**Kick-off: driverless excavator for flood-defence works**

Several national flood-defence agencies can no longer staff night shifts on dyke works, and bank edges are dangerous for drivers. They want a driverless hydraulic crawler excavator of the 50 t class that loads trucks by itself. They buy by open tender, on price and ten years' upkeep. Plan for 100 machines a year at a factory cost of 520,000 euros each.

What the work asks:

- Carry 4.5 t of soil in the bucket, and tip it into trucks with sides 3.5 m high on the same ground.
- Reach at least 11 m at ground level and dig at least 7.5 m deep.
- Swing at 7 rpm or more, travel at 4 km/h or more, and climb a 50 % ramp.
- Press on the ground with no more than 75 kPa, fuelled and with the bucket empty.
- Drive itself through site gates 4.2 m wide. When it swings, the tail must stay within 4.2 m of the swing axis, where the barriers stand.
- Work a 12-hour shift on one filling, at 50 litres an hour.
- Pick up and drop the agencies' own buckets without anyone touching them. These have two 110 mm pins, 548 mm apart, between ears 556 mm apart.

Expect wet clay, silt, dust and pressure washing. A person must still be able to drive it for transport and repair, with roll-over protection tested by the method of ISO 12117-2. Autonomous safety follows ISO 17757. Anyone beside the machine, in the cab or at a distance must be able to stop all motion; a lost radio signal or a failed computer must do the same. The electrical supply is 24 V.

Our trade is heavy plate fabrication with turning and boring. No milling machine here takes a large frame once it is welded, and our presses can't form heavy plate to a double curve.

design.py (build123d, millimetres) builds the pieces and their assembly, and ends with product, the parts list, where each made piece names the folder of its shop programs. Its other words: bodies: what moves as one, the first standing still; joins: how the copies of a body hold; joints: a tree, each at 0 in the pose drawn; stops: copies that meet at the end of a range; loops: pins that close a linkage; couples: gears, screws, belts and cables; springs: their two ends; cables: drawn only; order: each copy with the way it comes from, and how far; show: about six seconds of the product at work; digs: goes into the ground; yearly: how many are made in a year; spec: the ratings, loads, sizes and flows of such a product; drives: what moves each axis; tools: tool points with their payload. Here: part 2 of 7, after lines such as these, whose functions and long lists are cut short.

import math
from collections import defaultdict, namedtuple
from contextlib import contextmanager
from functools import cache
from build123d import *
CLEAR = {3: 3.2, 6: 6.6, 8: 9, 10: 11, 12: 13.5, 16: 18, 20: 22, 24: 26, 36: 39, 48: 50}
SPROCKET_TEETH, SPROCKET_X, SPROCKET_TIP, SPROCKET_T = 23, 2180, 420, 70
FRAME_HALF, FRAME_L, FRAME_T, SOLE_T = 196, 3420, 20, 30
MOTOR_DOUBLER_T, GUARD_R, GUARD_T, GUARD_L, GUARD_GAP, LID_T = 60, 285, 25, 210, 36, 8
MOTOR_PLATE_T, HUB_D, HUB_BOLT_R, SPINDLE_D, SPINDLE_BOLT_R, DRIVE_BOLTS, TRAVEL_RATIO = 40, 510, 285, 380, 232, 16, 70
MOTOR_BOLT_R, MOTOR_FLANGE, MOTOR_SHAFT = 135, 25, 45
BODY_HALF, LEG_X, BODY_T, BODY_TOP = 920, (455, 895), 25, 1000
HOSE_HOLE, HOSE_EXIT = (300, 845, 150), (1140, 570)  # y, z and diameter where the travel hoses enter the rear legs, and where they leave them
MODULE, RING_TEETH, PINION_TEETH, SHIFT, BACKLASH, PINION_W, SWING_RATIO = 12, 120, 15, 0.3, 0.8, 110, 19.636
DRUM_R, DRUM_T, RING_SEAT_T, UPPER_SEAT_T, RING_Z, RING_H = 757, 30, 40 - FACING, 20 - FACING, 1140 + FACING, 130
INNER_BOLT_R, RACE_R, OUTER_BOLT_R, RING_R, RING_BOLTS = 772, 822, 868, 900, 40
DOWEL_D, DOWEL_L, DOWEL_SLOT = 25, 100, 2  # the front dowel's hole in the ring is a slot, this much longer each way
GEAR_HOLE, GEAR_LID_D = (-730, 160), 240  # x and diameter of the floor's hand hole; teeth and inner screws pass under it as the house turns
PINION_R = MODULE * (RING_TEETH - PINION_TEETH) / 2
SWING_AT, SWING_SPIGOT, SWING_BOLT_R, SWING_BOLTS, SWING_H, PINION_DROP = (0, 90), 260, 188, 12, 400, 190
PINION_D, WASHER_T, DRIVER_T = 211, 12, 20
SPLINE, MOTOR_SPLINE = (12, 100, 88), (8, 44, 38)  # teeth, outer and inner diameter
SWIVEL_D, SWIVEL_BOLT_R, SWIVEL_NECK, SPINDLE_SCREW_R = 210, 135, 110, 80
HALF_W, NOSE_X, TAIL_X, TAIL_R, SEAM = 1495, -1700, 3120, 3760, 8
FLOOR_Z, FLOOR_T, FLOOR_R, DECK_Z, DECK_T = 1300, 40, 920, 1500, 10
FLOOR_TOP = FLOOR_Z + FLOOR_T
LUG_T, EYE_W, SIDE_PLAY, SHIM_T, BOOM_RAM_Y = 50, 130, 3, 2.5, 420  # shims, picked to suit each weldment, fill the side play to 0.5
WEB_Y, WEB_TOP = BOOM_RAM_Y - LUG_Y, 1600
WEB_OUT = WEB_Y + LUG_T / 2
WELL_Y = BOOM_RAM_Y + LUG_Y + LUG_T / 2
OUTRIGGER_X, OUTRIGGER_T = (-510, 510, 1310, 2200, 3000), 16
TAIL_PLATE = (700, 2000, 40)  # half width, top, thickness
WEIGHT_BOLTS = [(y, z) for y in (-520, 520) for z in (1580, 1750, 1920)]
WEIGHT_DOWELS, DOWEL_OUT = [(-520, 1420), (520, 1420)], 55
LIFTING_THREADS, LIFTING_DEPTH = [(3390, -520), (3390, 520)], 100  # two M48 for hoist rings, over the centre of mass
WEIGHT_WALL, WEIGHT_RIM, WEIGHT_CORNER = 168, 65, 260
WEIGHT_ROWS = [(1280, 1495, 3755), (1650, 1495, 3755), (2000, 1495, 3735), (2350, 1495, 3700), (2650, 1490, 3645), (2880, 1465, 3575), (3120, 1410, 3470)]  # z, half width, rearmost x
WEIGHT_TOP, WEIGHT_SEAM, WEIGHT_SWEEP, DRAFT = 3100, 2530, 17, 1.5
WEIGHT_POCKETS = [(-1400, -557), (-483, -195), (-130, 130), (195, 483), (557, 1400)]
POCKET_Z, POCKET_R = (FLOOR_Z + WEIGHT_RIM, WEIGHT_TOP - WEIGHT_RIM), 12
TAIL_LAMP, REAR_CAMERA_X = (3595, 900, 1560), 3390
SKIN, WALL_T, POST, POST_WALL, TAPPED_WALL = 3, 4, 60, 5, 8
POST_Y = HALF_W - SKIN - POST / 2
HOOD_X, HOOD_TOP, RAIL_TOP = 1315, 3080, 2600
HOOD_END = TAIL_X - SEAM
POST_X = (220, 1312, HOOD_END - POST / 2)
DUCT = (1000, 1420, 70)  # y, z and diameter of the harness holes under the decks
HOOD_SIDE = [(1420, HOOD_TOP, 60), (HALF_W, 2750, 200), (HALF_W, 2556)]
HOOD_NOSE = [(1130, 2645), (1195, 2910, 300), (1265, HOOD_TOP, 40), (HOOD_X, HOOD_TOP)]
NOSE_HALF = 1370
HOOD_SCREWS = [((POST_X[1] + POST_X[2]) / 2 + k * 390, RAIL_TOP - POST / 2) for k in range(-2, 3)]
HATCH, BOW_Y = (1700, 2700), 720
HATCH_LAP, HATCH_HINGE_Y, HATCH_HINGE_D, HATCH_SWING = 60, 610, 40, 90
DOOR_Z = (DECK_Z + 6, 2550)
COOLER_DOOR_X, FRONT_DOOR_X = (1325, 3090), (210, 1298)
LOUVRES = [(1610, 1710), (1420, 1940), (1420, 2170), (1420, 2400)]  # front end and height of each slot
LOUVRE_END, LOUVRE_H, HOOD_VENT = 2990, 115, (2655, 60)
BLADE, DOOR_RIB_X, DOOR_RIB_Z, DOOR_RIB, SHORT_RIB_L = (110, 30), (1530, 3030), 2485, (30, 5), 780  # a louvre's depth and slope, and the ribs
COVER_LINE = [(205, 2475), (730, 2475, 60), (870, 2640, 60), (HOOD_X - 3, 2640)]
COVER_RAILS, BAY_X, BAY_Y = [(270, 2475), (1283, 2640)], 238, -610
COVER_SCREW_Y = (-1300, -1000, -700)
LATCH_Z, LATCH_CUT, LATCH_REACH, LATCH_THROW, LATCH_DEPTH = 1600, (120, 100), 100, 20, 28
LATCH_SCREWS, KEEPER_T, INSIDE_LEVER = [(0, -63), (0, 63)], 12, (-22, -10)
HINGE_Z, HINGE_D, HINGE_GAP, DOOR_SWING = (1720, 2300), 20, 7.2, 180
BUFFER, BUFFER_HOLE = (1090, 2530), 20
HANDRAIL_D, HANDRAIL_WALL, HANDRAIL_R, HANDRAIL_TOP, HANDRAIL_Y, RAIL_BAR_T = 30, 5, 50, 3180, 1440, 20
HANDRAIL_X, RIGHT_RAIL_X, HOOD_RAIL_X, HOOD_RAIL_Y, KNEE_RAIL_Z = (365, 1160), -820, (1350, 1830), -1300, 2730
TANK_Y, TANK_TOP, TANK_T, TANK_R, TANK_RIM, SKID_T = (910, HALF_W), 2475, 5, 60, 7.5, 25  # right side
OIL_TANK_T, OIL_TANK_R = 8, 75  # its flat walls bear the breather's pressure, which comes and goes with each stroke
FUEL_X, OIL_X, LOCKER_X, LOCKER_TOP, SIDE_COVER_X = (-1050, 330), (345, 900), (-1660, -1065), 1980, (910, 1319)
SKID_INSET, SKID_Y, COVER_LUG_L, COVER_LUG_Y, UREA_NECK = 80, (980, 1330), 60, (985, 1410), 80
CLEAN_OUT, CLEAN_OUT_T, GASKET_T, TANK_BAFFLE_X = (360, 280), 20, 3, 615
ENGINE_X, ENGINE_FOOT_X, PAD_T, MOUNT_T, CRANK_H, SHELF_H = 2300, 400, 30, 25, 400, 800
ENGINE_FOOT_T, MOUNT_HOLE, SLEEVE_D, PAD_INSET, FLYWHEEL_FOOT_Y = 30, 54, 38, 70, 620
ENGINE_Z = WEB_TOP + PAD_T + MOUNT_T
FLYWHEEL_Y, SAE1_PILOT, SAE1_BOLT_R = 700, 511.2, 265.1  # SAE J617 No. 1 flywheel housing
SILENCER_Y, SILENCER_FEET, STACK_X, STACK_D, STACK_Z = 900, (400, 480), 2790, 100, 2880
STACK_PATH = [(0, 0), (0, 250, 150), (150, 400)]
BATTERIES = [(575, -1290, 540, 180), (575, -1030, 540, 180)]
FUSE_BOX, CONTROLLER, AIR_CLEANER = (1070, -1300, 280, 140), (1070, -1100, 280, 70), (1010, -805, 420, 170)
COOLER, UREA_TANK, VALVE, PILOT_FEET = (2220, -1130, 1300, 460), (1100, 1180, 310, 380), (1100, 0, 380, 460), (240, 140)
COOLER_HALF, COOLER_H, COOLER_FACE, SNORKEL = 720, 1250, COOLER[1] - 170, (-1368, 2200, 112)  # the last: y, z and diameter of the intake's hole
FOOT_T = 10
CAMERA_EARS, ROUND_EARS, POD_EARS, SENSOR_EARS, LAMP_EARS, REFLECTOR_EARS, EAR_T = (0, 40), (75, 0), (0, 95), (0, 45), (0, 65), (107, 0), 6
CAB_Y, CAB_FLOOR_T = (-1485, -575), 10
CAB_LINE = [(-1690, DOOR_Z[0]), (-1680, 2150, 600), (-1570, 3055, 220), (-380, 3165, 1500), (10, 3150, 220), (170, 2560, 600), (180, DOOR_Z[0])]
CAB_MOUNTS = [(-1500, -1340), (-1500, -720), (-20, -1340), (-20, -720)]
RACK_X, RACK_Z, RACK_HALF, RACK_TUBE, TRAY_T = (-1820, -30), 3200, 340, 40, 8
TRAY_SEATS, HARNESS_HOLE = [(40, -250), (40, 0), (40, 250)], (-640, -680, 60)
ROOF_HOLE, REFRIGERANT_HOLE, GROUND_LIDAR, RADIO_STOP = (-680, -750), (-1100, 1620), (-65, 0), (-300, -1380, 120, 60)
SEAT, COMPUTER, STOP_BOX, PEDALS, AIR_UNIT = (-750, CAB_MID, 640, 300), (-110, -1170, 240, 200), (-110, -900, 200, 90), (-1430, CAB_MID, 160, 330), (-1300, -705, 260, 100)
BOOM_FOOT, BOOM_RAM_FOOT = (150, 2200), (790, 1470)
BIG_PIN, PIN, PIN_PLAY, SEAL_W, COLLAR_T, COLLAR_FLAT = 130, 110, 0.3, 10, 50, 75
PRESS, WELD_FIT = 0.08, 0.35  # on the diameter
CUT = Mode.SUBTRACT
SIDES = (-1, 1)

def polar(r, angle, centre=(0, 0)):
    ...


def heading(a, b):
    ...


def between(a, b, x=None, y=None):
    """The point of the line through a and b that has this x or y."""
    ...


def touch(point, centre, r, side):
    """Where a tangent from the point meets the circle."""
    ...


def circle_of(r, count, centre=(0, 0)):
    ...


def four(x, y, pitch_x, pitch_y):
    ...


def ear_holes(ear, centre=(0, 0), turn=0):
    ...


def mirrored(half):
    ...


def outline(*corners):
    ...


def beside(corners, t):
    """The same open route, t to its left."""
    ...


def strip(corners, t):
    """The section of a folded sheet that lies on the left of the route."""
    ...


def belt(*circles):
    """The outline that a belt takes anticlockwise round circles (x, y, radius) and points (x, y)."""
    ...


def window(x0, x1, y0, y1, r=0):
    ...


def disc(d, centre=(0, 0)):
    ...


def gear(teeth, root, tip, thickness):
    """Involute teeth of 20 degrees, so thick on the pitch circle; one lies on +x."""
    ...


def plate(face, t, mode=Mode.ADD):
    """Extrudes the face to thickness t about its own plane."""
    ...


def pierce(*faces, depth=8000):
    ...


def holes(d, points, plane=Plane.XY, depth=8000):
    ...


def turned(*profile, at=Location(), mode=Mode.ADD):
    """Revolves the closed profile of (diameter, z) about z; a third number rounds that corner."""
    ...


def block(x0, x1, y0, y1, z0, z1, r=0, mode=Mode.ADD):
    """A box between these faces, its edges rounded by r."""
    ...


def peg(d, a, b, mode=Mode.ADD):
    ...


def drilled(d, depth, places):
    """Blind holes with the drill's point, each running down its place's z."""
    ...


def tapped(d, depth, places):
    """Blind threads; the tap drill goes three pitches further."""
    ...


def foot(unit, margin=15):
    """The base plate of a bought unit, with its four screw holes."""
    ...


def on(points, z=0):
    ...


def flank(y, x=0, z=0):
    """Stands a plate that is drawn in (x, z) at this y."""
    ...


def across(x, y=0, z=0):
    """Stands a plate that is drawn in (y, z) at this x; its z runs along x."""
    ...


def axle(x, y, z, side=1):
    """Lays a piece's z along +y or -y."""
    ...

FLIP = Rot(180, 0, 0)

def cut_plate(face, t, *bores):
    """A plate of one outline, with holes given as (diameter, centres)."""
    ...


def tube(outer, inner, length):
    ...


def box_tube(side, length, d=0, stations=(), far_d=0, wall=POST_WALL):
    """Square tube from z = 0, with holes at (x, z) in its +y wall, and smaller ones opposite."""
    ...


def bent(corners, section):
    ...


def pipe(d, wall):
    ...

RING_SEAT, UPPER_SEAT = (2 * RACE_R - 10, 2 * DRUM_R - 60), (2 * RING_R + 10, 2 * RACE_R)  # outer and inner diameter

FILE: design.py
# ---- Piston motors and planetary reducers, bought
def piston_motor():
    """Case and valve head; the flange seats on z = 0 and the shaft leaves toward -z."""
    with BuildPart() as case:
        turned((MOTOR_SHAFT + 0.1, -10), (179.9, -10), (179.9, 0), (305, 0), (305, MOTOR_FLANGE), (225, MOTOR_FLANGE), (225, 190), (0, 190), (0, 180), (MOTOR_SHAFT + 0.1, 180),
               (MOTOR_SHAFT + 0.1, 160), (195, 160), (195, 40), (MOTOR_SHAFT + 0.1, 40))
        holes(CLEAR[16], circle_of(MOTOR_BOLT_R, 4))
        block(-75, 75, -75, 75, 190, 250, 8)
        for y in (-35, 35):  # crossover relief valves
            peg(40, (0, y, 220), (115, y, 220))
    return case.part


def piston_rotor():
    """Shaft, nine-piston barrel and the discs of the spring brake."""
    with BuildPart() as rotor:
        discs = [p for z in (115, 127, 139) for p in ((150, z), (190, z), (190, z + 4), (150, z + 4))]
        turned((0, -15), (MOTOR_SHAFT, -15), (MOTOR_SHAFT, 40.2), (150, 40.2), (150, 50), (MOTOR_SHAFT, 50), (MOTOR_SHAFT, 80), (150, 80), *discs, (150, 159.8),
               (MOTOR_SHAFT, 159.8), (MOTOR_SHAFT, 178), (0, 178))
        extrude(Pos(0, 0, -50) * outline(*spline_points(MOTOR_SPLINE, 0.05)), amount=35)
        with Locations(*on(circle_of(54, 9), 65)):
            Cylinder(13, 30)
    return rotor.part


def sun_shaft(length):
    """Input shaft with the first sun; the motor's flange lies at z = 0."""
    with BuildPart() as shaft:
        turned((0, -15), (70, -15), (70, 70 - length), (110, 70 - length), (110, -length), (0, -length))
        extrude(Pos(0, 0, -52) * outline(*spline_points(MOTOR_SPLINE)), amount=40, mode=CUT)
    return shaft.part


def make_travel_motor():
    return piston_motor()


def make_travel_rotor():
    return piston_rotor()


def make_travel_sun():
    return sun_shaft(FRAME_HALF + 220)


def make_travel_spindle():
    seat = MOTOR_PLATE_T - FRAME_HALF
    with BuildPart() as spindle:
        turned((180, -FRAME_HALF), (SPINDLE_D - 0.2, -FRAME_HALF), (SPINDLE_D - 0.2, seat), (530, seat), (530, -86), (340, -86), (340, 60), (420, 60), (420, 149.5),
               (70.2, 149.5), (70.2, 11 - FRAME_HALF), (180, 11 - FRAME_HALF))
        holes(24, circle_of(SPINDLE_BOLT_R, DRIVE_BOLTS), Plane.XY.offset(seat), depth=100)
        holes(16, circle_of(MOTOR_BOLT_R, 4), Plane.XY.offset(-FRAME_HALF), depth=70)
    return spindle.part


def make_travel_hub():
    seat = -SPROCKET_T / 2
    with BuildPart() as hub:
        turned((340.2, -85), (620, -85), (620, seat), (HUB_D - 0.3, seat), (HUB_D - 0.3, 40), (495, 45), (495, 235), (470, 250), (300, 250), (280, 262), (0, 262),
               (0, 220.2), (111, 220.2), (111, 150), (421, 150), (421, 59.8), (340.2, 59.8))
        holes(24, circle_of(HUB_BOLT_R, DRIVE_BOLTS))
        with BuildSketch(Plane.XY.offset(250)):  # the cover's screws
            with PolarLocations(210, 12):
                RegularPolygon(13, 6)
        extrude(amount=10)
    return hub.part


# ======================================================================== Swing
RACE, RACE_Z = 21.3, 70  # half the diagonal of the crossed rollers' way, and its height
OUTER_BOLTS = [p for p in circle_of(OUTER_BOLT_R, RING_BOLTS) if abs(abs(p[1]) - WEB_Y) > LUG_T]
RING_DOWELS = mirrored([(OUTER_BOLT_R, 0)])  # bored with the reducers' seats, they fix the gears' centre distance
TOOTH_THICKNESS = MODULE * (math.pi / 2 + 2 * SHIFT * math.tan(math.radians(20)))


def raceway():
    turned((2 * (RACE_R - RACE), RACE_Z), (2 * RACE_R, RACE_Z - RACE), (2 * (RACE_R + RACE), RACE_Z), (2 * RACE_R, RACE_Z + RACE), mode=CUT)


def make_slew_inner_ring():
    pitch = MODULE * RING_TEETH / 2
    with BuildPart() as ring:
        extrude(disc(2 * RACE_R - 2), amount=RING_H)
        raceway()
        holes(CLEAR[24], circle_of(INNER_BOLT_R, RING_BOLTS))
        holes(39, circle_of(INNER_BOLT_R, RING_BOLTS), Plane.XY.offset(RING_H), depth=52)
        pierce(gear(RING_TEETH, pitch - MODULE * (0.9 - SHIFT), pitch + MODULE * (1.25 + SHIFT), TOOTH_THICKNESS))
    return ring.part


def make_slew_outer_ring():
    low, deep = FLOOR_Z - UPPER_SEAT_T - RING_Z - RING_H, DOWEL_L - FLOOR_T - UPPER_SEAT_T
    with BuildPart() as ring:
        turned((2 * RACE_R + 2, low), (2 * RING_R, low), (2 * RING_R, low + RING_H), (2 * RACE_R + 2, low + RING_H))
        raceway()
        holes(24, OUTER_BOLTS)
        drilled(DOWEL_D, deep, on(RING_DOWELS[1:], low + RING_H))
        extrude(Pos(*RING_DOWELS[0], low + RING_H) * belt(*mirrored([(DOWEL_SLOT, 0, DOWEL_D / 2)])), amount=-deep - 1, mode=CUT)
        peg(45, (0, RING_R - 8, RACE_Z), (0, RING_R + 1, RACE_Z), CUT)  # loading plug
    return ring.part


def make_slew_rollers():
    """The row of crossed rollers, as the ring that it fills."""
    r = RACE - 0.15
    with BuildPart() as row:
        turned((2 * (RACE_R - r), RACE_Z), (2 * RACE_R, RACE_Z - r), (2 * (RACE_R + r), RACE_Z), (2 * RACE_R, RACE_Z + r))
    return row.part


def make_upper_ring_seat():
    return cut_plate(disc(UPPER_SEAT[0]), UPPER_SEAT_T, (UPPER_SEAT[1], [(0, 0)]), (CLEAR[24], OUTER_BOLTS), (DOWEL_D, RING_DOWELS))


def make_dowel():
    with BuildPart() as dowel:
        extrude(disc(DOWEL_D), amount=DOWEL_L)
        chamfer(dowel.edges().filter_by(GeomType.CIRCLE), 3)
    return dowel.part


GEAR_LID_SCREWS = circle_of((GEAR_HOLE[1] + GEAR_LID_D) / 4, 4, (GEAR_HOLE[0], 0))


def make_gear_lid():
    """Its nipple drops grease on the ring's teeth."""
    return cut_plate(disc(GEAR_LID_D, (GEAR_HOLE[0], 0)), LID_T, (CLEAR[10], GEAR_LID_SCREWS), (10, [(GEAR_HOLE[0], 0)]))


def spline_points(spline, play=0):
    teeth, outer, inner = spline
    step = 360 / teeth
    return [polar(d / 2 - play, (k + f) * step) for k in range(teeth) for d, f in ((inner, -0.32), (outer, -0.18), (outer, 0.18), (inner, 0.32))]


def make_swing_pinion():
    pitch = MODULE * PINION_TEETH / 2
    with BuildPart() as pinion:
        extrude(gear(PINION_TEETH, pitch - MODULE * (1.3 - SHIFT), PINION_D / 2, TOOTH_THICKNESS - BACKLASH), amount=PINION_W)
        pierce(outline(*spline_points(SPLINE)))
        holes(SPLINE[2], [(0, 0)])
    return pinion.part


def make_pinion_washer():
    return cut_plate(disc(130), WASHER_T, (CLEAR[24], [(0, 0)]))


def make_swing_reducer():
    with BuildPart() as case:
        turned((120.2, -FLOOR_T - UPPER_SEAT_T), (SWING_SPIGOT - 0.2, -FLOOR_T - UPPER_SEAT_T), (SWING_SPIGOT - 0.2, 0), (420, 0), (420, 35), (290, 35), (290, 150), (325, 180), (325, SWING_H), (180, SWING_H),
               (180, SWING_H - 11), (70.2, SWING_H - 11), (70.2, SWING_H - 69.5), (270, SWING_H - 69.5), (270, 179.8), (120.2, 179.8))
        holes(CLEAR[20], circle_of(SWING_BOLT_R, SWING_BOLTS))
        holes(16, circle_of(MOTOR_BOLT_R, 4), Plane.XY.offset(SWING_H), depth=70)
    return case.part


def make_swing_shaft():
    """Planet carrier and splined output shaft."""
    with BuildPart() as shaft:
        turned((0, PINION_W - PINION_DROP), (120, PINION_W - PINION_DROP), (120, 180), (260, 180), (260, SWING_H - 70), (111, SWING_H - 70), (111, SWING_H - 140.2), (0, SWING_H - 140.2))
        extrude(Pos(0, 0, -PINION_DROP) * outline(*spline_points(SPLINE, 0.05)), amount=PINION_W)
        holes(24, [(0, 0)], Plane.XY.offset(-PINION_DROP), depth=100)
    return shaft.part


def make_swing_sun():
    return sun_shaft(140)


def make_swing_motor():
    return piston_motor()


def make_swing_rotor():
    return piston_rotor()


def make_swivel_body():
    with BuildPart() as body:
        turned((0, -240), (SWIVEL_D - 4, -240), (SWIVEL_D - 4, 0), (310, 0), (310, 25), (200, 25), (200, 60), (120.2, 60), (120.2, -200), (150, -200), (150, -221), (0, -221))
        holes(CLEAR[16], circle_of(SWIVEL_BOLT_R, 4))
    return body.part


def make_swivel_spindle():
    """Oil ways for the travel motors, with the swing encoder in its cap."""
    seat = FLOOR_TOP - BODY_TOP
    with BuildPart() as spindle:
        turned((0, -220), (148, -220), (148, -200.2), (120, -200.2), (120, 60.2), (190, 60.2), (190, seat), (SWIVEL_NECK, seat), (SWIVEL_NECK, seat + 180), (70, seat + 180), (70, seat + 230), (0, seat + 230))
        holes(16, circle_of(SPINDLE_SCREW_R, 2), Plane.XY.offset(seat), depth=70)
    return spindle.part


def make_swivel_driver():
    return cut_plate(disc(2 * SWIVEL_BOLT_R + 60), DRIVER_T, (SWIVEL_NECK + 1, [(0, 0)]), (CLEAR[16], circle_of(SWIVEL_BOLT_R, 4) + circle_of(SPINDLE_SCREW_R, 2)))


# ======================================================================== Main frame
FOOT_PIN, RAM_FOOT_PIN = [(-f, z) for f, z in (BOOM_FOOT, BOOM_RAM_FOOT)]
SWING_DRIVES = [Rot(0, 0, a) * Pos(PINION_R, 0, FLOOR_TOP) for a in SWING_AT]
WEB_END = TAIL_X - TAIL_PLATE[2]
WELL_X = OUTRIGGER_X[0] - OUTRIGGER_T / 2
BAY_HOLE, BAY_PORT, WEB_DUCT_X = (720, -850), (700, 2250), -400  # harness holes


def make_frame_floor():
    with BuildPart() as floor:
        Cylinder(FLOOR_R, FLOOR_T)
        half = [touch((1350, 400), (0, 0), FLOOR_R, 1), (1350, 400, 400), (WEB_END, 400)]
        plate(outline(*half, *[(c[0], -c[1], *c[2:]) for c in half[::-1]]), FLOOR_T)
        holes(CLEAR[24], OUTER_BOLTS)
        holes(SWIVEL_D, [(0, 0)])
        holes(16, circle_of(SWIVEL_BOLT_R, 4))
        holes(DOWEL_D, RING_DOWELS)
        holes(GEAR_HOLE[1], [(GEAR_HOLE[0], 0)])
        holes(10, four(*VALVE) + GEAR_LID_SCREWS)
        for angle in SWING_AT:
            holes(SWING_SPIGOT, [polar(PINION_R, angle)])
            holes(20, circle_of(SWING_BOLT_R, SWING_BOLTS, polar(PINION_R, angle)))
    return floor.part


def make_frame_web():
    x, z = RAM_FOOT_PIN
    saddle, throat = (1500, WEB_TOP, 400), (x + 180, z + 115, 60)
    gusset = (WEB_END, TAIL_PLATE[1] - 20), (WEB_END - 40, TAIL_PLATE[1] - 20), (WEB_END - 230, WEB_TOP, 60)  # stays the tail plate
    with BuildPart() as web:
        plate(outline((x - 50, FLOOR_TOP), (WEB_END, FLOOR_TOP), *gusset, saddle, touch(saddle, FOOT_PIN, 200, 1), touch(throat, FOOT_PIN, 200, -1), throat, (x, z + 115), (x - 50, z)), LUG_T)
        plate(disc(400, FOOT_PIN), LUG_T)
        plate(disc(230, RAM_FOOT_PIN), LUG_T)
        holes(BIG_PIN, [FOOT_PIN])
        holes(PIN, [RAM_FOOT_PIN])
        holes(DUCT[2], [(WEB_DUCT_X, DUCT[1] + 10)])
    return web.part


def make_frame_lug():
    return cut_plate(belt((*RAM_FOOT_PIN, 115), (RAM_FOOT_PIN[0], FLOOR_TOP), (WELL_X, FLOOR_TOP), (WELL_X, DECK_Z)), LUG_T, (PIN, [RAM_FOOT_PIN]))


def make_tail_plate():
    half, top, t = TAIL_PLATE
    return cut_plate(outline(*mirrored([(half, top, 60), (half, FLOOR_Z)])), t, (CLEAR[36], WEIGHT_BOLTS), (DOWEL_D, WEIGHT_DOWELS))


def make_engine_pad():
    return cut_plate(window(-100, 100, -PAD_INSET - 60, 90, 20), PAD_T, (20, [(0, -PAD_INSET)]))


def make_flywheel_pad():
    reach = FLYWHEEL_FOOT_Y - WEB_Y
    return cut_plate(window(-100, 100, -50, reach + 80, 20), PAD_T, (20, [(0, reach)]))


def make_pad_gusset():
    reach = FLYWHEEL_FOOT_Y + 60
    return cut_plate(outline((WEB_OUT, DECK_Z), (WEB_OUT + 60, DECK_Z), (reach, WEB_TOP - 20), (reach, WEB_TOP), (WEB_OUT, WEB_TOP)), OUTRIGGER_T)


def make_outrigger():
    y, z = HALF_W - DECK_T, DECK_Z - DECK_T
    return cut_plate(outline((WEB_OUT, FLOOR_TOP), (y - 30, FLOOR_TOP), (y, FLOOR_TOP + 30), (y, z - 30), (y - 30, z), (WEB_OUT, z)), OUTRIGGER_T, (DUCT[2], [DUCT[:2]]))


def deck(side):
    """Deck plate and skirt, with the wells for the boom cylinder and tail plate."""
    section = [(side * WEB_OUT, DECK_Z), (side * HALF_W, DECK_Z, 35), (side * HALF_W, FLOOR_Z, 50), (side * (HALF_W - 125), FLOOR_Z)]
    plate(Plane.YZ.offset((NOSE_X + HOOD_END) / 2) * strip(section, -side * DECK_T), HOOD_END - NOSE_X)
    pierce(window(2 * NOSE_X, WELL_X, -WELL_Y, WELL_Y), window(WEB_END, TAIL_R, -TAIL_PLATE[0], TAIL_PLATE[0]))
    at_edge = [(x, y) for x, y in OUTER_BOLTS if x < WELL_X and 0 < side * y - WELL_Y < 50]
    holes(60, [p for p in OUTER_BOLTS if p not in at_edge])
    pierce(*[belt((x, y, 30), (x, 0, 30)) for x, y in at_edge])


def make_left_deck():
    with BuildPart() as piece:
        deck(-1)
        holes(CLEAR[20], CAB_MOUNTS)
        holes(10, [p for unit in (*BATTERIES, FUSE_BOX, CONTROLLER, AIR_CLEANER) for p in four(*unit)] + four(*COOLER), Plane.XY.offset(DECK_Z), 4 * DECK_T)
        holes(HARNESS_HOLE[2], [HARNESS_HOLE[:2], BAY_HOLE])
    return piece.part


def skids(span):
    return span[0] + SKID_INSET, span[1] - SKID_INSET


def make_right_deck():
    with BuildPart() as piece:
        deck(1)
        pierce(window(-250, 250, 0, RING_R, 20))
        holes(CLEAR[16], [(x, y) for span in (LOCKER_X, FUEL_X, OIL_X) for x in skids(span) for y in SKID_Y])
        holes(10, four(*UREA_TANK), Plane.XY.offset(DECK_Z), 4 * DECK_T)
    return piece.part


def make_deck_nose():
    return cut_plate(outline((WELL_Y, FLOOR_Z), (HALF_W, FLOOR_Z, 50), (HALF_W, DECK_Z, 35), (WELL_Y, DECK_Z)), DECK_T, (22, [DUCT[:2]]))


def make_deck_beam():
    return cut_plate(window(NOSE_X, -700, FLOOR_TOP, DECK_Z - DECK_T), OUTRIGGER_T)


def weight_plan(z, half, rear):
    depth = (rear - TAIL_X) / (TAIL_R - TAIL_X)
    sweep_back = math.radians(WEIGHT_SWEEP * depth)
    crown = 0.75 * half / math.tan(sweep_back)
    apex = rear + crown * (1 / math.cos(sweep_back) - 1)
    corner, r = apex - half * math.tan(sweep_back), WEIGHT_CORNER * depth
    return Pos(0, 0, z) * outline((TAIL_X, -half), (corner, 12 - half, r), (apex, 0, crown), (corner, half - 12, r), (TAIL_X, half))


def drafted(x0, x1, y0, y1, z0, z1, r):
    """A pocket or prism that narrows from x0 toward x1."""
    d = abs(x1 - x0) * math.tan(math.radians(DRAFT))
    return Solid.make_loft([(Plane.YZ.offset(x) * window(y0 + e, y1 - e, z0 + e, z1 - e, r)).outer_wire() for x, e in ((x0, 0), (x1, d))], ruled=True)


def on_weight(x, y):
    return Pos(TAIL_X, y, WEIGHT_TOP) * Rot(0, DRAFT, 0) * Pos(x - TAIL_X, 0, 0)


REAR_CAMERA = on_weight(REAR_CAMERA_X, 0)
TAIL_LAMPS = [across(TAIL_LAMP[0], s * TAIL_LAMP[1], TAIL_LAMP[2]) for s in SIDES]


def weight_loft(inset=0):
    return Solid.make_loft([weight_plan(z, half - inset, rear).outer_wire() for z, half, rear in WEIGHT_ROWS])


def weight_cores():
    inner = Pos(-WEIGHT_WALL, 0, 0) * weight_loft(WEIGHT_RIM)
    return [drafted(TAIL_X, TAIL_R, *span, *POCKET_Z, POCKET_R) & inner for span in WEIGHT_POCKETS]


def weight_body():
    rear = between(*[(z, x) for z, _, x in WEIGHT_ROWS[3:5]], WEIGHT_SEAM)[1]
    waist = Solid.make_loft([weight_plan(WEIGHT_SEAM + dz, HALF_W + out, rear + out).outer_wire() for dz, out in ((-14, 14), (0, -14), (14, 14))], ruled=True)
    with BuildPart() as weight:
        add(weight_loft())
        add(drafted(TAIL_X, 2 * TAIL_X, -2 * HALF_W, 2 * HALF_W, FLOOR_Z, WEIGHT_TOP, 0), mode=Mode.INTERSECT)
        add(Solid.make_box(1000, 4000, 28, Plane(origin=(TAIL_X - 50, -2000, WEIGHT_SEAM - 14))) - waist, mode=CUT)
        x, y, z = TAIL_LAMP
        for s in SIDES:
            add(drafted(TAIL_R, x, s * y - 130, s * y + 130, z - 70, z + 70, 30), mode=CUT)
    return weight.part


def make_counterweight():
    with BuildPart() as weight:
        add(weight_body())
        add(weight_cores(), mode=CUT)
        tapped(36, 70, [across(TAIL_X, y, z) * FLIP for y, z in WEIGHT_BOLTS])
        drilled(DOWEL_D + 0.5, DOWEL_OUT + 5, [across(TAIL_X, y, z) * FLIP for y, z in WEIGHT_DOWELS])
        tapped(48, LIFTING_DEPTH, [on_weight(*p) for p in LIFTING_THREADS])
        tapped(6, 10, [REAR_CAMERA * p for p in on(ear_holes(POD_EARS))] + [at * p for at in TAIL_LAMPS for p in on(ear_holes(REFLECTOR_EARS))])
    return weight.part


def make_thread_cap():
    with BuildPart() as cap:
        turned((0, 3), (56, 3), (60, 0), (48, 0), (48, -20), (42, -20), (42, 0), (0, 0))
    return cap.part


# ======================================================================== Covers, doors, tanks and rails
HOOD_SECTION = mirrored(HOOD_SIDE)
RAIL_X, BOW_X = POST_X[1] + POST / 2, (HOOD_X + 5, POST_X[2] - 5)
SIDE_COVER_SCREWS = [(POST_X[1] - 8, z) for z in (1800, 2250)]
COVER_LUGS = [Pos(x, y, TANK_TOP - SKIN) * Rot(0, 0, turn) * flank(0)
              for x, y, turn in ((OIL_X[1] - TANK_RIM, COVER_LUG_Y[0], 0), (OIL_X[1] - TANK_RIM, COVER_LUG_Y[1], 0), (HOOD_X - WALL_T / 2, COVER_LUG_Y[0], 180))]
COVER_TOP_SCREWS = [tuple((at * Pos(COVER_LUG_L, 0, 0)).position)[:2] for at in COVER_LUGS]
BAY_EDGE = POST / 2 - POST_Y
BAY_INNER = BAY_Y - WALL_T / 2


def make_hood_post():
    return box_tube(POST, RAIL_TOP - DECK_Z)


def make_tapped_post():
    return box_tube(POST, RAIL_TOP - DECK_Z, 8, [(x - POST_X[1], z - DECK_Z) for x, z in SIDE_COVER_SCREWS], wall=TAPPED_WALL)


def make_front_post():
    return box_tube(POST, COVER_LINE[0][1] - SKIN - DECK_Z)


def make_hood_rail():
    return box_tube(POST, POST_X[2] - POST_X[1] - POST, 8, [(0, x - RAIL_X) for x, _ in HOOD_SCREWS], wall=TAPPED_WALL)


def make_hood_bow():
    return box_tube(POST, BOW_X[1] - BOW_X[0])


def make_cover_rail():
    return box_tube(POST, BAY_INNER - BAY_EDGE, 8, [(0, BAY_INNER - y) for y in COVER_SCREW_Y], wall=TAPPED_WALL)


def bulkhead(*bores):
    half = [*beside(HOOD_SECTION, -SKIN)[3:5], (HALF_W - SKIN, RAIL_TOP), (-BAY_EDGE, RAIL_TOP), (-BAY_EDGE, DECK_Z), (TAIL_PLATE[0] + 180, DECK_Z), (TAIL_PLATE[0] + 180, 2400, 100)]
    return cut_plate(outline(*mirrored(half)), WALL_T, *bores)


def make_bulkhead():
    return bulkhead()


def make_front_bulkhead():
    return bulkhead((SNORKEL[2], [SNORKEL[:2]]))


def make_cooler_baffle():
    """Shuts the bay round the core, so that fans and engine draw outside air only."""
    half = COOLER_HALF - 20
    with BuildPart() as wall:
        plate(window(HOOD_X + WALL_T / 2, POST_X[2] - WALL_T / 2, DECK_Z, HOOD_TOP - SKIN - 1), WALL_T)
        pierce(window(COOLER[0] - half, COOLER[0] + half, 0, DECK_Z + COOLER_H - 20, 10))
    return wall.part


def make_bay_front():
    return cut_plate(window(BAY_EDGE, BAY_INNER, DECK_Z, COVER_LINE[0][1] - SKIN), WALL_T)


def make_bay_side():
    x0, x1, top = BAY_X - WALL_T / 2, HOOD_X - WALL_T / 2, beside(COVER_LINE, -SKIN)
    return cut_plate(outline((x0, DECK_Z), (x0, top[0][1]), *top[1:3], (x1, top[3][1]), (x1, DECK_Z)), WALL_T, (HARNESS_HOLE[2], [BAY_PORT]))


def make_bay_cover():
    y0, y1 = SKIN + 1 - HALF_W, BAY_Y + WALL_T / 2
    with BuildPart() as cover:
        plate(Plane.XZ.offset(-(y0 + y1) / 2) * strip(COVER_LINE, -SKIN), y1 - y0)
        holes(CLEAR[8], [(x, y) for x, _ in COVER_RAILS for y in COVER_SCREW_Y])
        holes(HANDRAIL_D + 14, [(x, -HANDRAIL_Y) for x in HANDRAIL_X])
    return cover.part


def make_hood():
    with BuildPart() as hood:
        plate(Plane.YZ.offset((HOOD_X + HOOD_END) / 2) * strip(HOOD_SECTION, -SKIN), HOOD_END - HOOD_X)
        z, high = HOOD_VENT
        pierce(Plane.XZ * window(LOUVRES[-1][0], LOUVRE_END, z - high / 2, z + high / 2, 12))
        pierce(window(HATCH[0] + HATCH_LAP, HATCH[1] - HATCH_LAP, HATCH_LAP - BOW_Y, BOW_Y - HATCH_LAP, 60))
        pierce(belt((STACK_X, SILENCER_Y, 60), (STACK_X + STACK_PATH[-1][0], SILENCER_Y, 60)))
        holes(CLEAR[8], HOOD_SCREWS, Plane.XZ)
    return hood.part


def make_hood_nose():
    return cut_plate(strip(HOOD_NOSE, -SKIN), 2 * NOSE_HALF)


def make_hood_cheek():
    return cut_plate(outline(*HOOD_NOSE[:3], (HOOD_X - 3, HOOD_TOP), (HOOD_X - 3, HOOD_NOSE[0][1])), SKIN)


HATCH_LATCH_X = HATCH[0] + HATCH_LAP + LATCH_REACH - KEEPER_T


def make_engine_hatch():
    with BuildPart() as hatch:
        plate(window(*HATCH, -BOW_Y - 50, BOW_Y + 50, 40), SKIN)
        pierce(*[window(x, x + 300, y, y + 40, 15) for x in (1960, 2310) for y in range(-560, 560, 120)])  # vents
        latch_seat(HATCH_LATCH_X, 0)
    return hatch.part


def make_hatch_keeper():
    return cut_plate(window(-30, 30, -25, LATCH_DEPTH - SKIN), KEEPER_T, (18, [(0, 0)]))


def make_hatch_hinge_base():
    """Its axis is y."""
    r = HATCH_HINGE_D / 2
    with BuildPart() as base:
        for s in SIDES:
            peg(HATCH_HINGE_D - 2, (0, s * 50.2, 0), (0, s * 100, 0))
            block(-10, 70, s * 50.2, s * 100, -r, 6 - r)
        peg(16, (0, -100, 0), (0, 100, 0))
    return base.part


def make_hatch_hinge_leaf():
    r = HATCH_HINGE_D / 2
    with BuildPart() as leaf:
        peg(HATCH_HINGE_D - 2, (0, -50, 0), (0, 50, 0))
        block(-200, -5, -50, 50, SKIN - r, SKIN + 8 - r)
        peg(16.1, (0, -50, 0), (0, 50, 0), CUT)
    return leaf.part


def latch_seat(x, z):
    w, h = LATCH_CUT
    pierce(window(x - w / 2, x + w / 2, z - h / 2, z + h / 2, 5))
    holes(CLEAR[6], [(x + dx, z + dz) for dx, dz in LATCH_SCREWS])


LATCH_X = [x + POST / 2 + LATCH_REACH for x in POST_X[:2]]


def make_cooler_door():
    with BuildPart() as door:
        plate(window(*COOLER_DOOR_X, *DOOR_Z, 15), SKIN)
        pierce(*[window(x, LOUVRE_END, z - LOUVRE_H / 2, z + LOUVRE_H / 2, 15) for x, z in LOUVRES])
        latch_seat(LATCH_X[1], LATCH_Z)
    return door.part


def louvre(start):
    """A blade that rises inward from a slot's lower edge; it sheds rain, stiffens the door and leaves nine tenths of the slot open."""
    root = (0, -LOUVRE_H / 2 - 5)
    return cut_plate(strip([(0, root[1] - 35), (*root, 8), polar(*BLADE, root)], -SKIN), LOUVRE_END - start + 40)


def make_louvre():
    return louvre(LOUVRES[1][0])


def make_short_louvre():
    return louvre(LOUVRES[0][0])


def make_door_rib():
    """Stiffens the strip over the highest slot, which has no blade."""
    return cut_plate(window(*DOOR_RIB_X, -DOOR_RIB[0] / 2, DOOR_RIB[0] / 2), DOOR_RIB[1])


def make_short_door_rib():
    return cut_plate(window(-SHORT_RIB_L / 2, SHORT_RIB_L / 2, -DOOR_RIB[0] / 2, DOOR_RIB[0] / 2), DOOR_RIB[1])


def make_battery_door():
    x0, x1 = FRONT_DOOR_X
    with BuildPart() as door:
        plate(outline((x0, DOOR_Z[0], 15), (x0, COVER_LINE[0][1], 15), *COVER_LINE[1:3], (x1, COVER_LINE[3][1], 15), (x1, DOOR_Z[0], 15)), SKIN)
        latch_seat(LATCH_X[0], LATCH_Z)
        holes(BUFFER_HOLE, [BUFFER])
    return door.part


def make_door_buffer():
    """The opened battery door lies on it against the next door."""
    high = HINGE_D - 2 * SKIN
    with BuildPart() as buffer:
        turned((0, high), (42, high), (50, 0), (BUFFER_HOLE, 0), (BUFFER_HOLE, -SKIN), (BUFFER_HOLE + 1.6, -SKIN), (BUFFER_HOLE - 3, -SKIN - 6), (0, -SKIN - 6))
    return buffer.part


def make_side_cover():
    x0, x1 = SIDE_COVER_X
    with BuildPart() as cover:
        plate(Plane.YZ.offset((x0 + x1) / 2) * strip([(TANK_Y[0], TANK_TOP), (HALF_W, TANK_TOP, 60), (HALF_W, DOOR_Z[0])], -SKIN), x1 - x0)
        block(POST_X[1] - POST / 2 - 2, x1, 0, HALF_W, TANK_TOP - 80, TANK_TOP, mode=CUT)
        holes(CLEAR[8], SIDE_COVER_SCREWS, Plane.XZ)
        holes(CLEAR[8], COVER_TOP_SCREWS)
        holes(100, [(UREA_TANK[0], UREA_TANK[1] + UREA_NECK)])
    return cover.part


def make_cover_lug():
    """Carries the side cover's top; stepped to pass under the tank's rim."""
    with BuildPart() as lug:
        plate(outline((0, -55), (COVER_LUG_L + 20, -30), (COVER_LUG_L + 20, 0), (12, 0), (12, -6), (0, -6)), RAIL_BAR_T)
        tapped(8, 16, [axle(COVER_LUG_L, 0, 0)])
    return lug.part


def make_latch_keeper():
    with BuildPart() as keeper:
        plate(window(-22, 22, -40, 20, 4), KEEPER_T)
        pierce(belt((0, -2, 9), (0, 40, 9)))
    return keeper.part


def make_latch_case():
    """Paddle latch; the door's outer face lies at z = 0."""
    w, h = LATCH_CUT
    with BuildPart() as case:
        extrude(Pos(0, 0, -SKIN) * window(-w / 2 - 2, w / 2 + 2, -75, 75, 12), amount=-9)
        block(1 - w / 2, w / 2 - 1, 1 - h / 2, h / 2 - 1, -46, 8, 5)
        block(-40, 40, -28, 28, -40, 10, mode=CUT)
        peg(16.2, (0, 0, -SKIN - LATCH_DEPTH), (-w, 0, -SKIN - LATCH_DEPTH), CUT)
        pierce(window(INSIDE_LEVER[0] - 1, INSIDE_LEVER[1] + LATCH_THROW + 1, -11, 11))
        holes(6, LATCH_SCREWS)
    return case.part


def make_latch_bolt():
    """Worked by the paddle outside and by a lever inside; the ramp on its tip lets the door slam."""
    tip, z = 4 - LATCH_REACH, -SKIN - LATCH_DEPTH
    with BuildPart() as bolt:
        block(-40, 40 - LATCH_THROW, -27.8, 27.8, -39.8, -10)
        block(5, 40 - LATCH_THROW, -27.8, 27.8, -10, 9)
        block(*INSIDE_LEVER, -10, 10, -55, -39.8)
        block(*INSIDE_LEVER, -35, 35, -76, -50, 4)
        peg(16, (0, 0, z), (tip, 0, z))
        pierce(Plane.XZ * outline((tip, z + 5), (tip, z - 9), (tip + 10, z - 9)))
    return bolt.part


def make_hinge_pin_half():
    with BuildPart() as half:
        turned((0, -60), (10, -60), (HINGE_D, -50), (HINGE_D, 0), (12, 0), (12, 42), (0, 42))
    return half.part


def make_hinge_cap_half():
    with BuildPart() as half:
        turned((0, 60), (10, 60), (HINGE_D, 50), (HINGE_D, 0), (12.2, 0), (12.2, 44), (0, 44))
        block(-30, -7, SKIN - HINGE_D / 2, HINGE_D / 2 - SKIN, 0, 50)
    return half.part


def tank_section(top, r):
    return [(TANK_Y[0], DOOR_Z[0]), (TANK_Y[0], top, r), (TANK_Y[1], top, r), (TANK_Y[1], DOOR_Z[0])]


TANK_MID, TANK_BASE, FILLER_D = sum(TANK_Y) / 2, DECK_Z + SKID_T, 90
# Holes in the tanks' inner walls: x, z and diameter
FUEL_COCKS = [(290, 1610, 21), (290, 2330, 21), (-500, 1555, 21)]  # supply, return and drain
OIL_COCKS = [(420, 1690, 21), (840, 1790, 21), (420, 1555, 21)]  # leak oil of the motors and of the pumps, and drain
SIGHT_GLASSES = [(820, 2080, 21), (820, 2310, 21)]  # the oil's level with all rods out and in; everything returns below it
SUCTION_D, SUCTION_WALL, SUCTION_PATH = 140, 6, [(0, 0), (0, -300, 210), (300, -300)]
SUCTION_PORT, RETURN_PORT = (720, 1640, SUCTION_D + WELD_FIT), (490, 1900, 201)
SUCTION = Pos(SUCTION_PORT[0], TANK_Y[0] + 50, SUCTION_PORT[1])
TANK_LID_SCREWS = circle_of(sum(CLEAN_OUT) / 4, 8)


def tank_shell(span, top, mouth=0, *ports, t=TANK_T, r=TANK_R):
    with BuildPart() as shell:
        plate(Plane.YZ.offset(sum(span) / 2) * strip(tank_section(top, r), -t), span[1] - span[0])
        for x, z, d in ports:
            peg(d, (x, 0, z), (x, TANK_MID, z), CUT)
        if mouth:
            holes(mouth, [(sum(span) / 2, TANK_MID)])
    return shell.part


def tank_end(top, t=TANK_T, r=TANK_R):
    a, b, c, d = beside(tank_section(top, r), -t)
    return cut_plate(outline((a[0], TANK_BASE + t), b, c, (d[0], TANK_BASE + t)), t)


def tank_floor(span, t=TANK_T):
    return cut_plate(window(*span, TANK_Y[0] + t, TANK_Y[1] - t), t)


def make_fuel_tank():
    return tank_shell(FUEL_X, TANK_TOP, FILLER_D, *FUEL_COCKS)


def make_oil_tank():
    return tank_shell(OIL_X, TANK_TOP, CLEAN_OUT[1], SUCTION_PORT, RETURN_PORT, *OIL_COCKS, *SIGHT_GLASSES, t=OIL_TANK_T, r=OIL_TANK_R)


def make_step_box():
    return tank_shell(LOCKER_X, LOCKER_TOP)


def make_tank_end():
    return tank_end(TANK_TOP)


def make_oil_tank_end():
    return tank_end(TANK_TOP, OIL_TANK_T, OIL_TANK_R)


def make_step_box_end():
    return tank_end(LOCKER_TOP)


def make_fuel_tank_floor():
    return tank_floor(FUEL_X)


def make_oil_tank_floor():
    return tank_floor(OIL_X, OIL_TANK_T)


def make_step_box_floor():
    return tank_floor(LOCKER_X)


def make_tank_skid():
    return cut_plate(window(-35, 35, SKID_Y[0] - 50, SKID_Y[1] + 100, 10), SKID_T, (16, [(0, y) for y in SKID_Y]))


def make_filler():
    with BuildPart() as filler:
        turned((80, -60), (FILLER_D - 0.6, -60), (FILLER_D - 0.6, 0), (120, 0), (120, 5), (96, 5), (96, 15), (125, 15), (125, 36), (115, 42), (0, 42), (0, 15), (80, 15))
    return filler.part


def make_suction_elbow():
    return bent(SUCTION_PATH, pipe(SUCTION_D, SUCTION_WALL))


def make_return_filter():
    """Its can lies under the oil and shuts itself when the element is drawn through the lid; the hoses come in from +x and +y."""
    d = RETURN_PORT[2] - 1
    with BuildPart() as unit:
        turned((0, -500), (d, -500), (d, 0), (d + 50, 0), (d + 50, 8), (d + 10, 8), (d + 10, 110), (d + 30, 110), (d + 30, 125), (0, 130))
        for x, y in ((140, 0), (0, 140)):
            peg(70, (0, 0, 60), (x, y, 60))
    return unit.part


def make_suction_strainer():
    """Its collar is clamped on the pipe, which ends at z = 0."""
    with BuildPart() as strainer:
        turned((SUCTION_D, -35), (SUCTION_D + 12, -35), (SUCTION_D + 12, 0), (SUCTION_D + 30, 0), (SUCTION_D + 30, 180), (0, 180), (0, 177), (SUCTION_D + 24, 177), (SUCTION_D + 24, 3),
               (SUCTION_D - 12, 3), (SUCTION_D - 12, 0), (SUCTION_D, 0))
    return strainer.part

def make_tank_baffle():
    """Returning oil has to pass round its outer end or over its top, and sheds its air on the way."""
    return cut_plate(window(TANK_Y[0] + OIL_TANK_T + 2, TANK_Y[1] - 130, TANK_BASE + OIL_TANK_T, SIGHT_GLASSES[0][1] - 50), TANK_T)


def make_tank_ring():
    return cut_plate(disc(CLEAN_OUT[0]), CLEAN_OUT_T, (CLEAN_OUT[1], [(0, 0)]), (10, TANK_LID_SCREWS))


def make_tank_gasket():
    return cut_plate(disc(CLEAN_OUT[0]), GASKET_T, (CLEAN_OUT[1], [(0, 0)]), (CLEAR[10], TANK_LID_SCREWS))


def make_tank_lid():
    return cut_plate(disc(CLEAN_OUT[0]), LID_T, (FILLER_D, [(0, 0)]), (CLEAR[10], TANK_LID_SCREWS))


def make_pressure_filler():
    return make_filler()


def make_sight_glass():
    with BuildPart() as glass:
        turned((0, -8), (20, -8), (20, 0), (50, 0), (50, 14), (34, 14), (34, 11), (0, 11))
    return glass.part


def make_tank_cock():
    with BuildPart() as cock:
        turned((12, -8), (20, -8), (20, 0), (44, 0), (44, 6), (32, 6), (32, 55), (20, 55), (20, 70), (12, 70))
        block(-6, 6, 12, 26, 30, 66, 2)
    return cock.part


def handrail(x0, z0, x1, z1):
    return [(x0, z0), (x0, HANDRAIL_TOP, HANDRAIL_R), (x1, HANDRAIL_TOP, HANDRAIL_R), (x1, z1)]


RAIL_SPAN = HANDRAIL_X[1] - HANDRAIL_X[0]
LEFT_RAIL, RIGHT_RAIL = (0, COVER_LINE[0][1] - SKIN, RAIL_SPAN, COVER_LINE[3][1] - SKIN), (0, TANK_TOP + FOOT_T, RAIL_SPAN, TANK_TOP + FOOT_T)
HOOD_HANDRAIL = (HOOD_RAIL_X[0], HOOD_TOP + FOOT_T, HOOD_RAIL_X[1], HOOD_TOP + FOOT_T)


def make_rail_bar():
    """Lies under the bay's cover, and takes a handrail's leg."""
    return cut_plate(window(-30, 30, -HANDRAIL_Y - 30, BAY_INNER - 20, 5), RAIL_BAR_T)


def make_rail_foot():
    return cut_plate(window(-30, 30, -30, 270, 10), FOOT_T)


def make_left_handrail():
    return bent(handrail(*LEFT_RAIL), pipe(HANDRAIL_D, HANDRAIL_WALL))


def make_right_handrail():
    return bent(handrail(*RIGHT_RAIL), pipe(HANDRAIL_D, HANDRAIL_WALL))


def make_hood_handrail():
    return bent(handrail(*HOOD_HANDRAIL), pipe(HANDRAIL_D, HANDRAIL_WALL))


def make_knee_rail():
    return cut_plate(window(HANDRAIL_D / 2, RAIL_SPAN - HANDRAIL_D / 2, KNEE_RAIL_Z - 15, KNEE_RAIL_Z + 15), TRAY_T)


def make_exhaust_stack():
    return bent(STACK_PATH, pipe(STACK_D, WALL_T))


# ======================================================================== Machinery, bought
ENGINE_FEET = [(s * ENGINE_FOOT_X, y) for s in SIDES for y in (PAD_INSET - WEB_Y, FLYWHEEL_FOOT_Y)]  # the power unit's centre of mass lies midway between them
FLYWHEEL = axle(0, FLYWHEEL_Y, CRANK_H)


def make_engine():
    with BuildPart() as engine:
        block(-190, 190, -540, 480, 0, 260, 30)  # sump
        block(-230, 230, -600, 560, 230, 800, 25)
        block(-190, 190, -580, 530, 790, 950, 15)
        block(-150, 150, -560, 510, 920, 1060, 40)  # rocker cover
        peg(600, (0, 550, CRANK_H), (0, FLYWHEEL_Y, CRANK_H))
        for x, y in ENGINE_FEET:
            block(x * 0.4, x * 1.17, y - 65, y + 65, 0, ENGINE_FOOT_T)
            block(x * 0.4, x * 0.8, y - 20, y + 20, ENGINE_FOOT_T, 300)
        block(-260, 260, 540, SILENCER_Y + 270, SHELF_H - 20, SHELF_H)
        peg(240, (0, -600, CRANK_H), (0, -670, CRANK_H))  # damper
        peg(170, (-300, -640, 600), (-300, -420, 600))  # alternator
        peg(130, (-285, -640, 270), (-285, -420, 270))  # refrigerant compressor
        peg(130, (-280, 350, 430), (-280, 560, 430))  # starter
        peg(100, (-220, -480, 870), (-220, 440, 870))  # exhaust manifold
        peg(120, (230, -480, 880), (230, 440, 880))  # intake manifold
        for y in (-90, 50):  # turbocharger
            peg(230, (-350, y, 880), (-350, y + 100, 880))
        peg(120, (-350, -160, 880), (-350, 220, 880))
        for y in (-120, 10, 140):  # filters
            peg(110, (275, y, 420), (275, y, 700))
        holes(SAE1_PILOT, [(0, 0)], Plane(FLYWHEEL), depth=40)
        holes(10, circle_of(SAE1_BOLT_R, 12), Plane(FLYWHEEL), depth=50)
        holes(MOUNT_HOLE, ENGINE_FEET, depth=80)
        holes(10, four(0, SILENCER_Y, *SILENCER_FEET), Plane.XY.offset(SHELF_H), depth=42)
    return engine.part


def make_main_pump():
    with BuildPart() as pump:
        turned((0, -10), (SAE1_PILOT - 0.1, -10), (SAE1_PILOT - 0.1, 0), (560, 0), (560, FOOT_T), (470, FOOT_T), (330, 110), (0, 110))
        for z in (100, 370):
            block(-150, 150, -140, 140, z, z + 220, 35)
            block(-70, 70, -200, -130, z + 30, z + 190, 10)  # swash-plate regulator
        block(-165, 165, -120, 165, 300, 390, 10)
        peg(130, (0, 0, 580), (0, 0, 680))  # gear pumps for pilot oil and fans
        holes(CLEAR[10], circle_of(SAE1_BOLT_R, 12))
    return pump.part


def make_silencer():
    x, top = STACK_X - ENGINE_X, STACK_Z - ENGINE_Z - SHELF_H
    with BuildPart() as silencer:
        foot((0, 0, *SILENCER_FEET))
        turned((0, -480), (300, -480), (390, -440), (390, 560), (300, 600), (0, 600), at=across(0, 0, 215))
        for strap in (-150, 150):
            peg(400, (strap - 20, 0, 215), (strap + 20, 0, 215))
            block(strap - 20, strap + 20, -140, 140, FOOT_T, 120)
        peg(STACK_D + 20, (x, 0, 215), (x, 0, top))
        peg(STACK_D - 8, (x, 0, 215), (x, 0, top), CUT)
    return silencer.part


def make_cooler_pack():
    with BuildPart() as pack:
        foot(COOLER)
        block(-COOLER_HALF, COOLER_HALF, COOLER_FACE - COOLER[1], 60, FOOT_T, COOLER_H)
        with Locations(*[(x, -170, z) for x in (-470, 0, 470) for z in range(130, 1150, 100)]):  # radiator, oil cooler and charge-air cooler
            Box(420, 30, 70, mode=CUT)
        for x, z in four(0, 640, 700, 590):
            turned((0, 0), (540, 0), (540, 130), (510, 130), (510, 30), (150, 30), (150, 140), (0, 140), at=axle(x, 60, z))
            with Locations(*[axle(x, 145, z) * Rot(0, 0, a) * Pos(155, 0, 0) * Rot(30, 0, 0) for a in range(0, 360, 60)]):
                Box(180, 100, 5)
    return pack.part


VALVE_H = 600


def make_main_valve():
    with BuildPart() as valve:
        foot(VALVE)
        for s in SIDES:  # one cast block for each pump
            block(-150, 150, -s * 10, s * 170, FOOT_T - 8, VALVE_H, 8)
            for z in range(90, VALVE_H - 40, 110):
                peg(56, (-205, s * 110, z), (205, s * 110, z))  # spool caps
        holes(10, four(0, 0, *PILOT_FEET), Plane.XY.offset(VALVE_H), depth=40)
    return valve.part


def make_pilot_manifold():
    with BuildPart() as manifold:
        foot((0, 0, *PILOT_FEET))
        block(-95, 95, -60, 60, FOOT_T, 90)
        for x in (-70, -30, 10):
            for y in (-30, 30):
                peg(34, (x, y, 90), (x, y, 150))  # solenoids
        turned((0, 90), (30, 90), (30, 105), (70, 125), (70, 200), (40, 220), (0, 220), at=Pos(65, 0, 0))  # accumulator
    return manifold.part


def make_air_cleaner():
    with BuildPart() as cleaner:
        foot(AIR_CLEANER)
        block(-100, 100, -40, 40, FOOT_T, 560)
        turned((0, -180), (320, -180), (370, -160), (370, -100), (350, -100), (350, 170), (130, 180), (130, 240), (0, 240), at=across(0, 0, 700))
    return cleaner.part


def make_urea_tank():
    with BuildPart() as tank:
        foot(UREA_TANK)
        block(-135, 135, -220, 220, FOOT_T - 5, 720, 25)
        peg(80, (0, UREA_NECK, 720), (0, UREA_NECK, TANK_TOP + 30 - DECK_Z))  # filled through the side cover
    return tank.part


def make_battery():
    with BuildPart() as battery:
        foot(BATTERIES[0])
        block(-250, 250, -115, 115, 1, 220, 8)
        for x in (-200, 200):
            peg(20, (x, 0, 220), (x, 0, 242))
    return battery.part


def make_fuse_box():
    with BuildPart() as box:
        foot(FUSE_BOX)
        block(-120, 120, -80, 80, 1, 260, 8)
        peg(60, (0, -80, 170), (0, -100, 170))  # isolator
        block(-8, 8, -125, -100, 135, 205)
    return box.part


def finned_case(unit, high):
    x, y = unit[2] / 2 - 20, unit[3] / 2 + 10
    with BuildPart() as case:
        foot(unit)
        block(-x, x, -y, y, 1, high, 6)
        with Locations(*[(k, 0, high) for k in range(-80, 81, 20)]):
            Box(10, 3 * y, 30, mode=CUT)
        for z in (40, 80):  # sealed sockets
            peg(30, (0, 0, z), (-x - 18, 0, z))
    return case.part


def make_machine_controller():
    return finned_case(CONTROLLER, 220)


def make_kit_computer():
    return finned_case(COMPUTER, 140)


def make_radio_stop_receiver():
    with BuildPart() as receiver:
        foot(RADIO_STOP)
        block(-42, 42, -42, 42, 1, 130, 6)
    return receiver.part


def grommet(hole, wall):
    """Its rim lies on z = 0, and its barb catches behind the wall."""
    bore, rim = hole - 5, hole + 10
    with BuildPart() as ring:
        turned((bore, 3), (rim, 3), (rim, 0), (hole, 0), (hole, -wall), (hole + 1.6, -wall), (hole - 1, -wall - 4), (bore, -wall - 4))
    return ring.part


def make_grommet():
    return grommet(HARNESS_HOLE[2], DECK_T)


def make_sheet_grommet():
    return grommet(HARNESS_HOLE[2], WALL_T)


def make_roof_grommet():
    return grommet(HARNESS_HOLE[2], SKIN)


def make_small_grommet():
    return grommet(LAMP_HOLE, VISOR_T)


def make_duct_grommet():
    return grommet(DUCT[2], OUTRIGGER_T)


def make_web_grommet():
    return grommet(DUCT[2], LUG_T)


def make_hose_grommet():
    return grommet(HOSE_HOLE[2], BODY_T)


def mount_half(d, foot_t):
    """One lies under the foot and one on it; the sleeve lets the bolt squeeze each from 28 to this height."""
    with BuildPart() as half:
        turned((SLEEVE_D, 0.5 - foot_t / 2), (MOUNT_HOLE, 0.5 - foot_t / 2), (MOUNT_HOLE, 0), (d, 0), (d, MOUNT_T), (SLEEVE_D, MOUNT_T))
    return half.part


def make_engine_mount():
    return mount_half(110, ENGINE_FOOT_T)


def make_cab_mount():
    return mount_half(90, CAB_FLOOR_T)


def make_engine_sleeve():
    return tube(SLEEVE_D, CLEAR[20], 2 * MOUNT_T + ENGINE_FOOT_T)


def make_cab_sleeve():
    return tube(SLEEVE_D, CLEAR[20], 2 * MOUNT_T + CAB_FLOOR_T)


def make_mount_washer():
    return cut_plate(disc(100), LID_T, (CLEAR[20], [(0, 0)]))


# ======================================================================== Cab
def facet(a, b):
    """The plane on the line a to b of a side outline: x along it, y across, z to its left."""
    return Pos(*a[:2]) * Rot(0, 0, heading(a, b)) * Rot(-90, 0, 0)


def roof_facet(x):
    a, b = CAB_LINE[2:4] if x < CAB_LINE[3][0] else CAB_LINE[3:5]
    return facet(between(a, b, x), b)
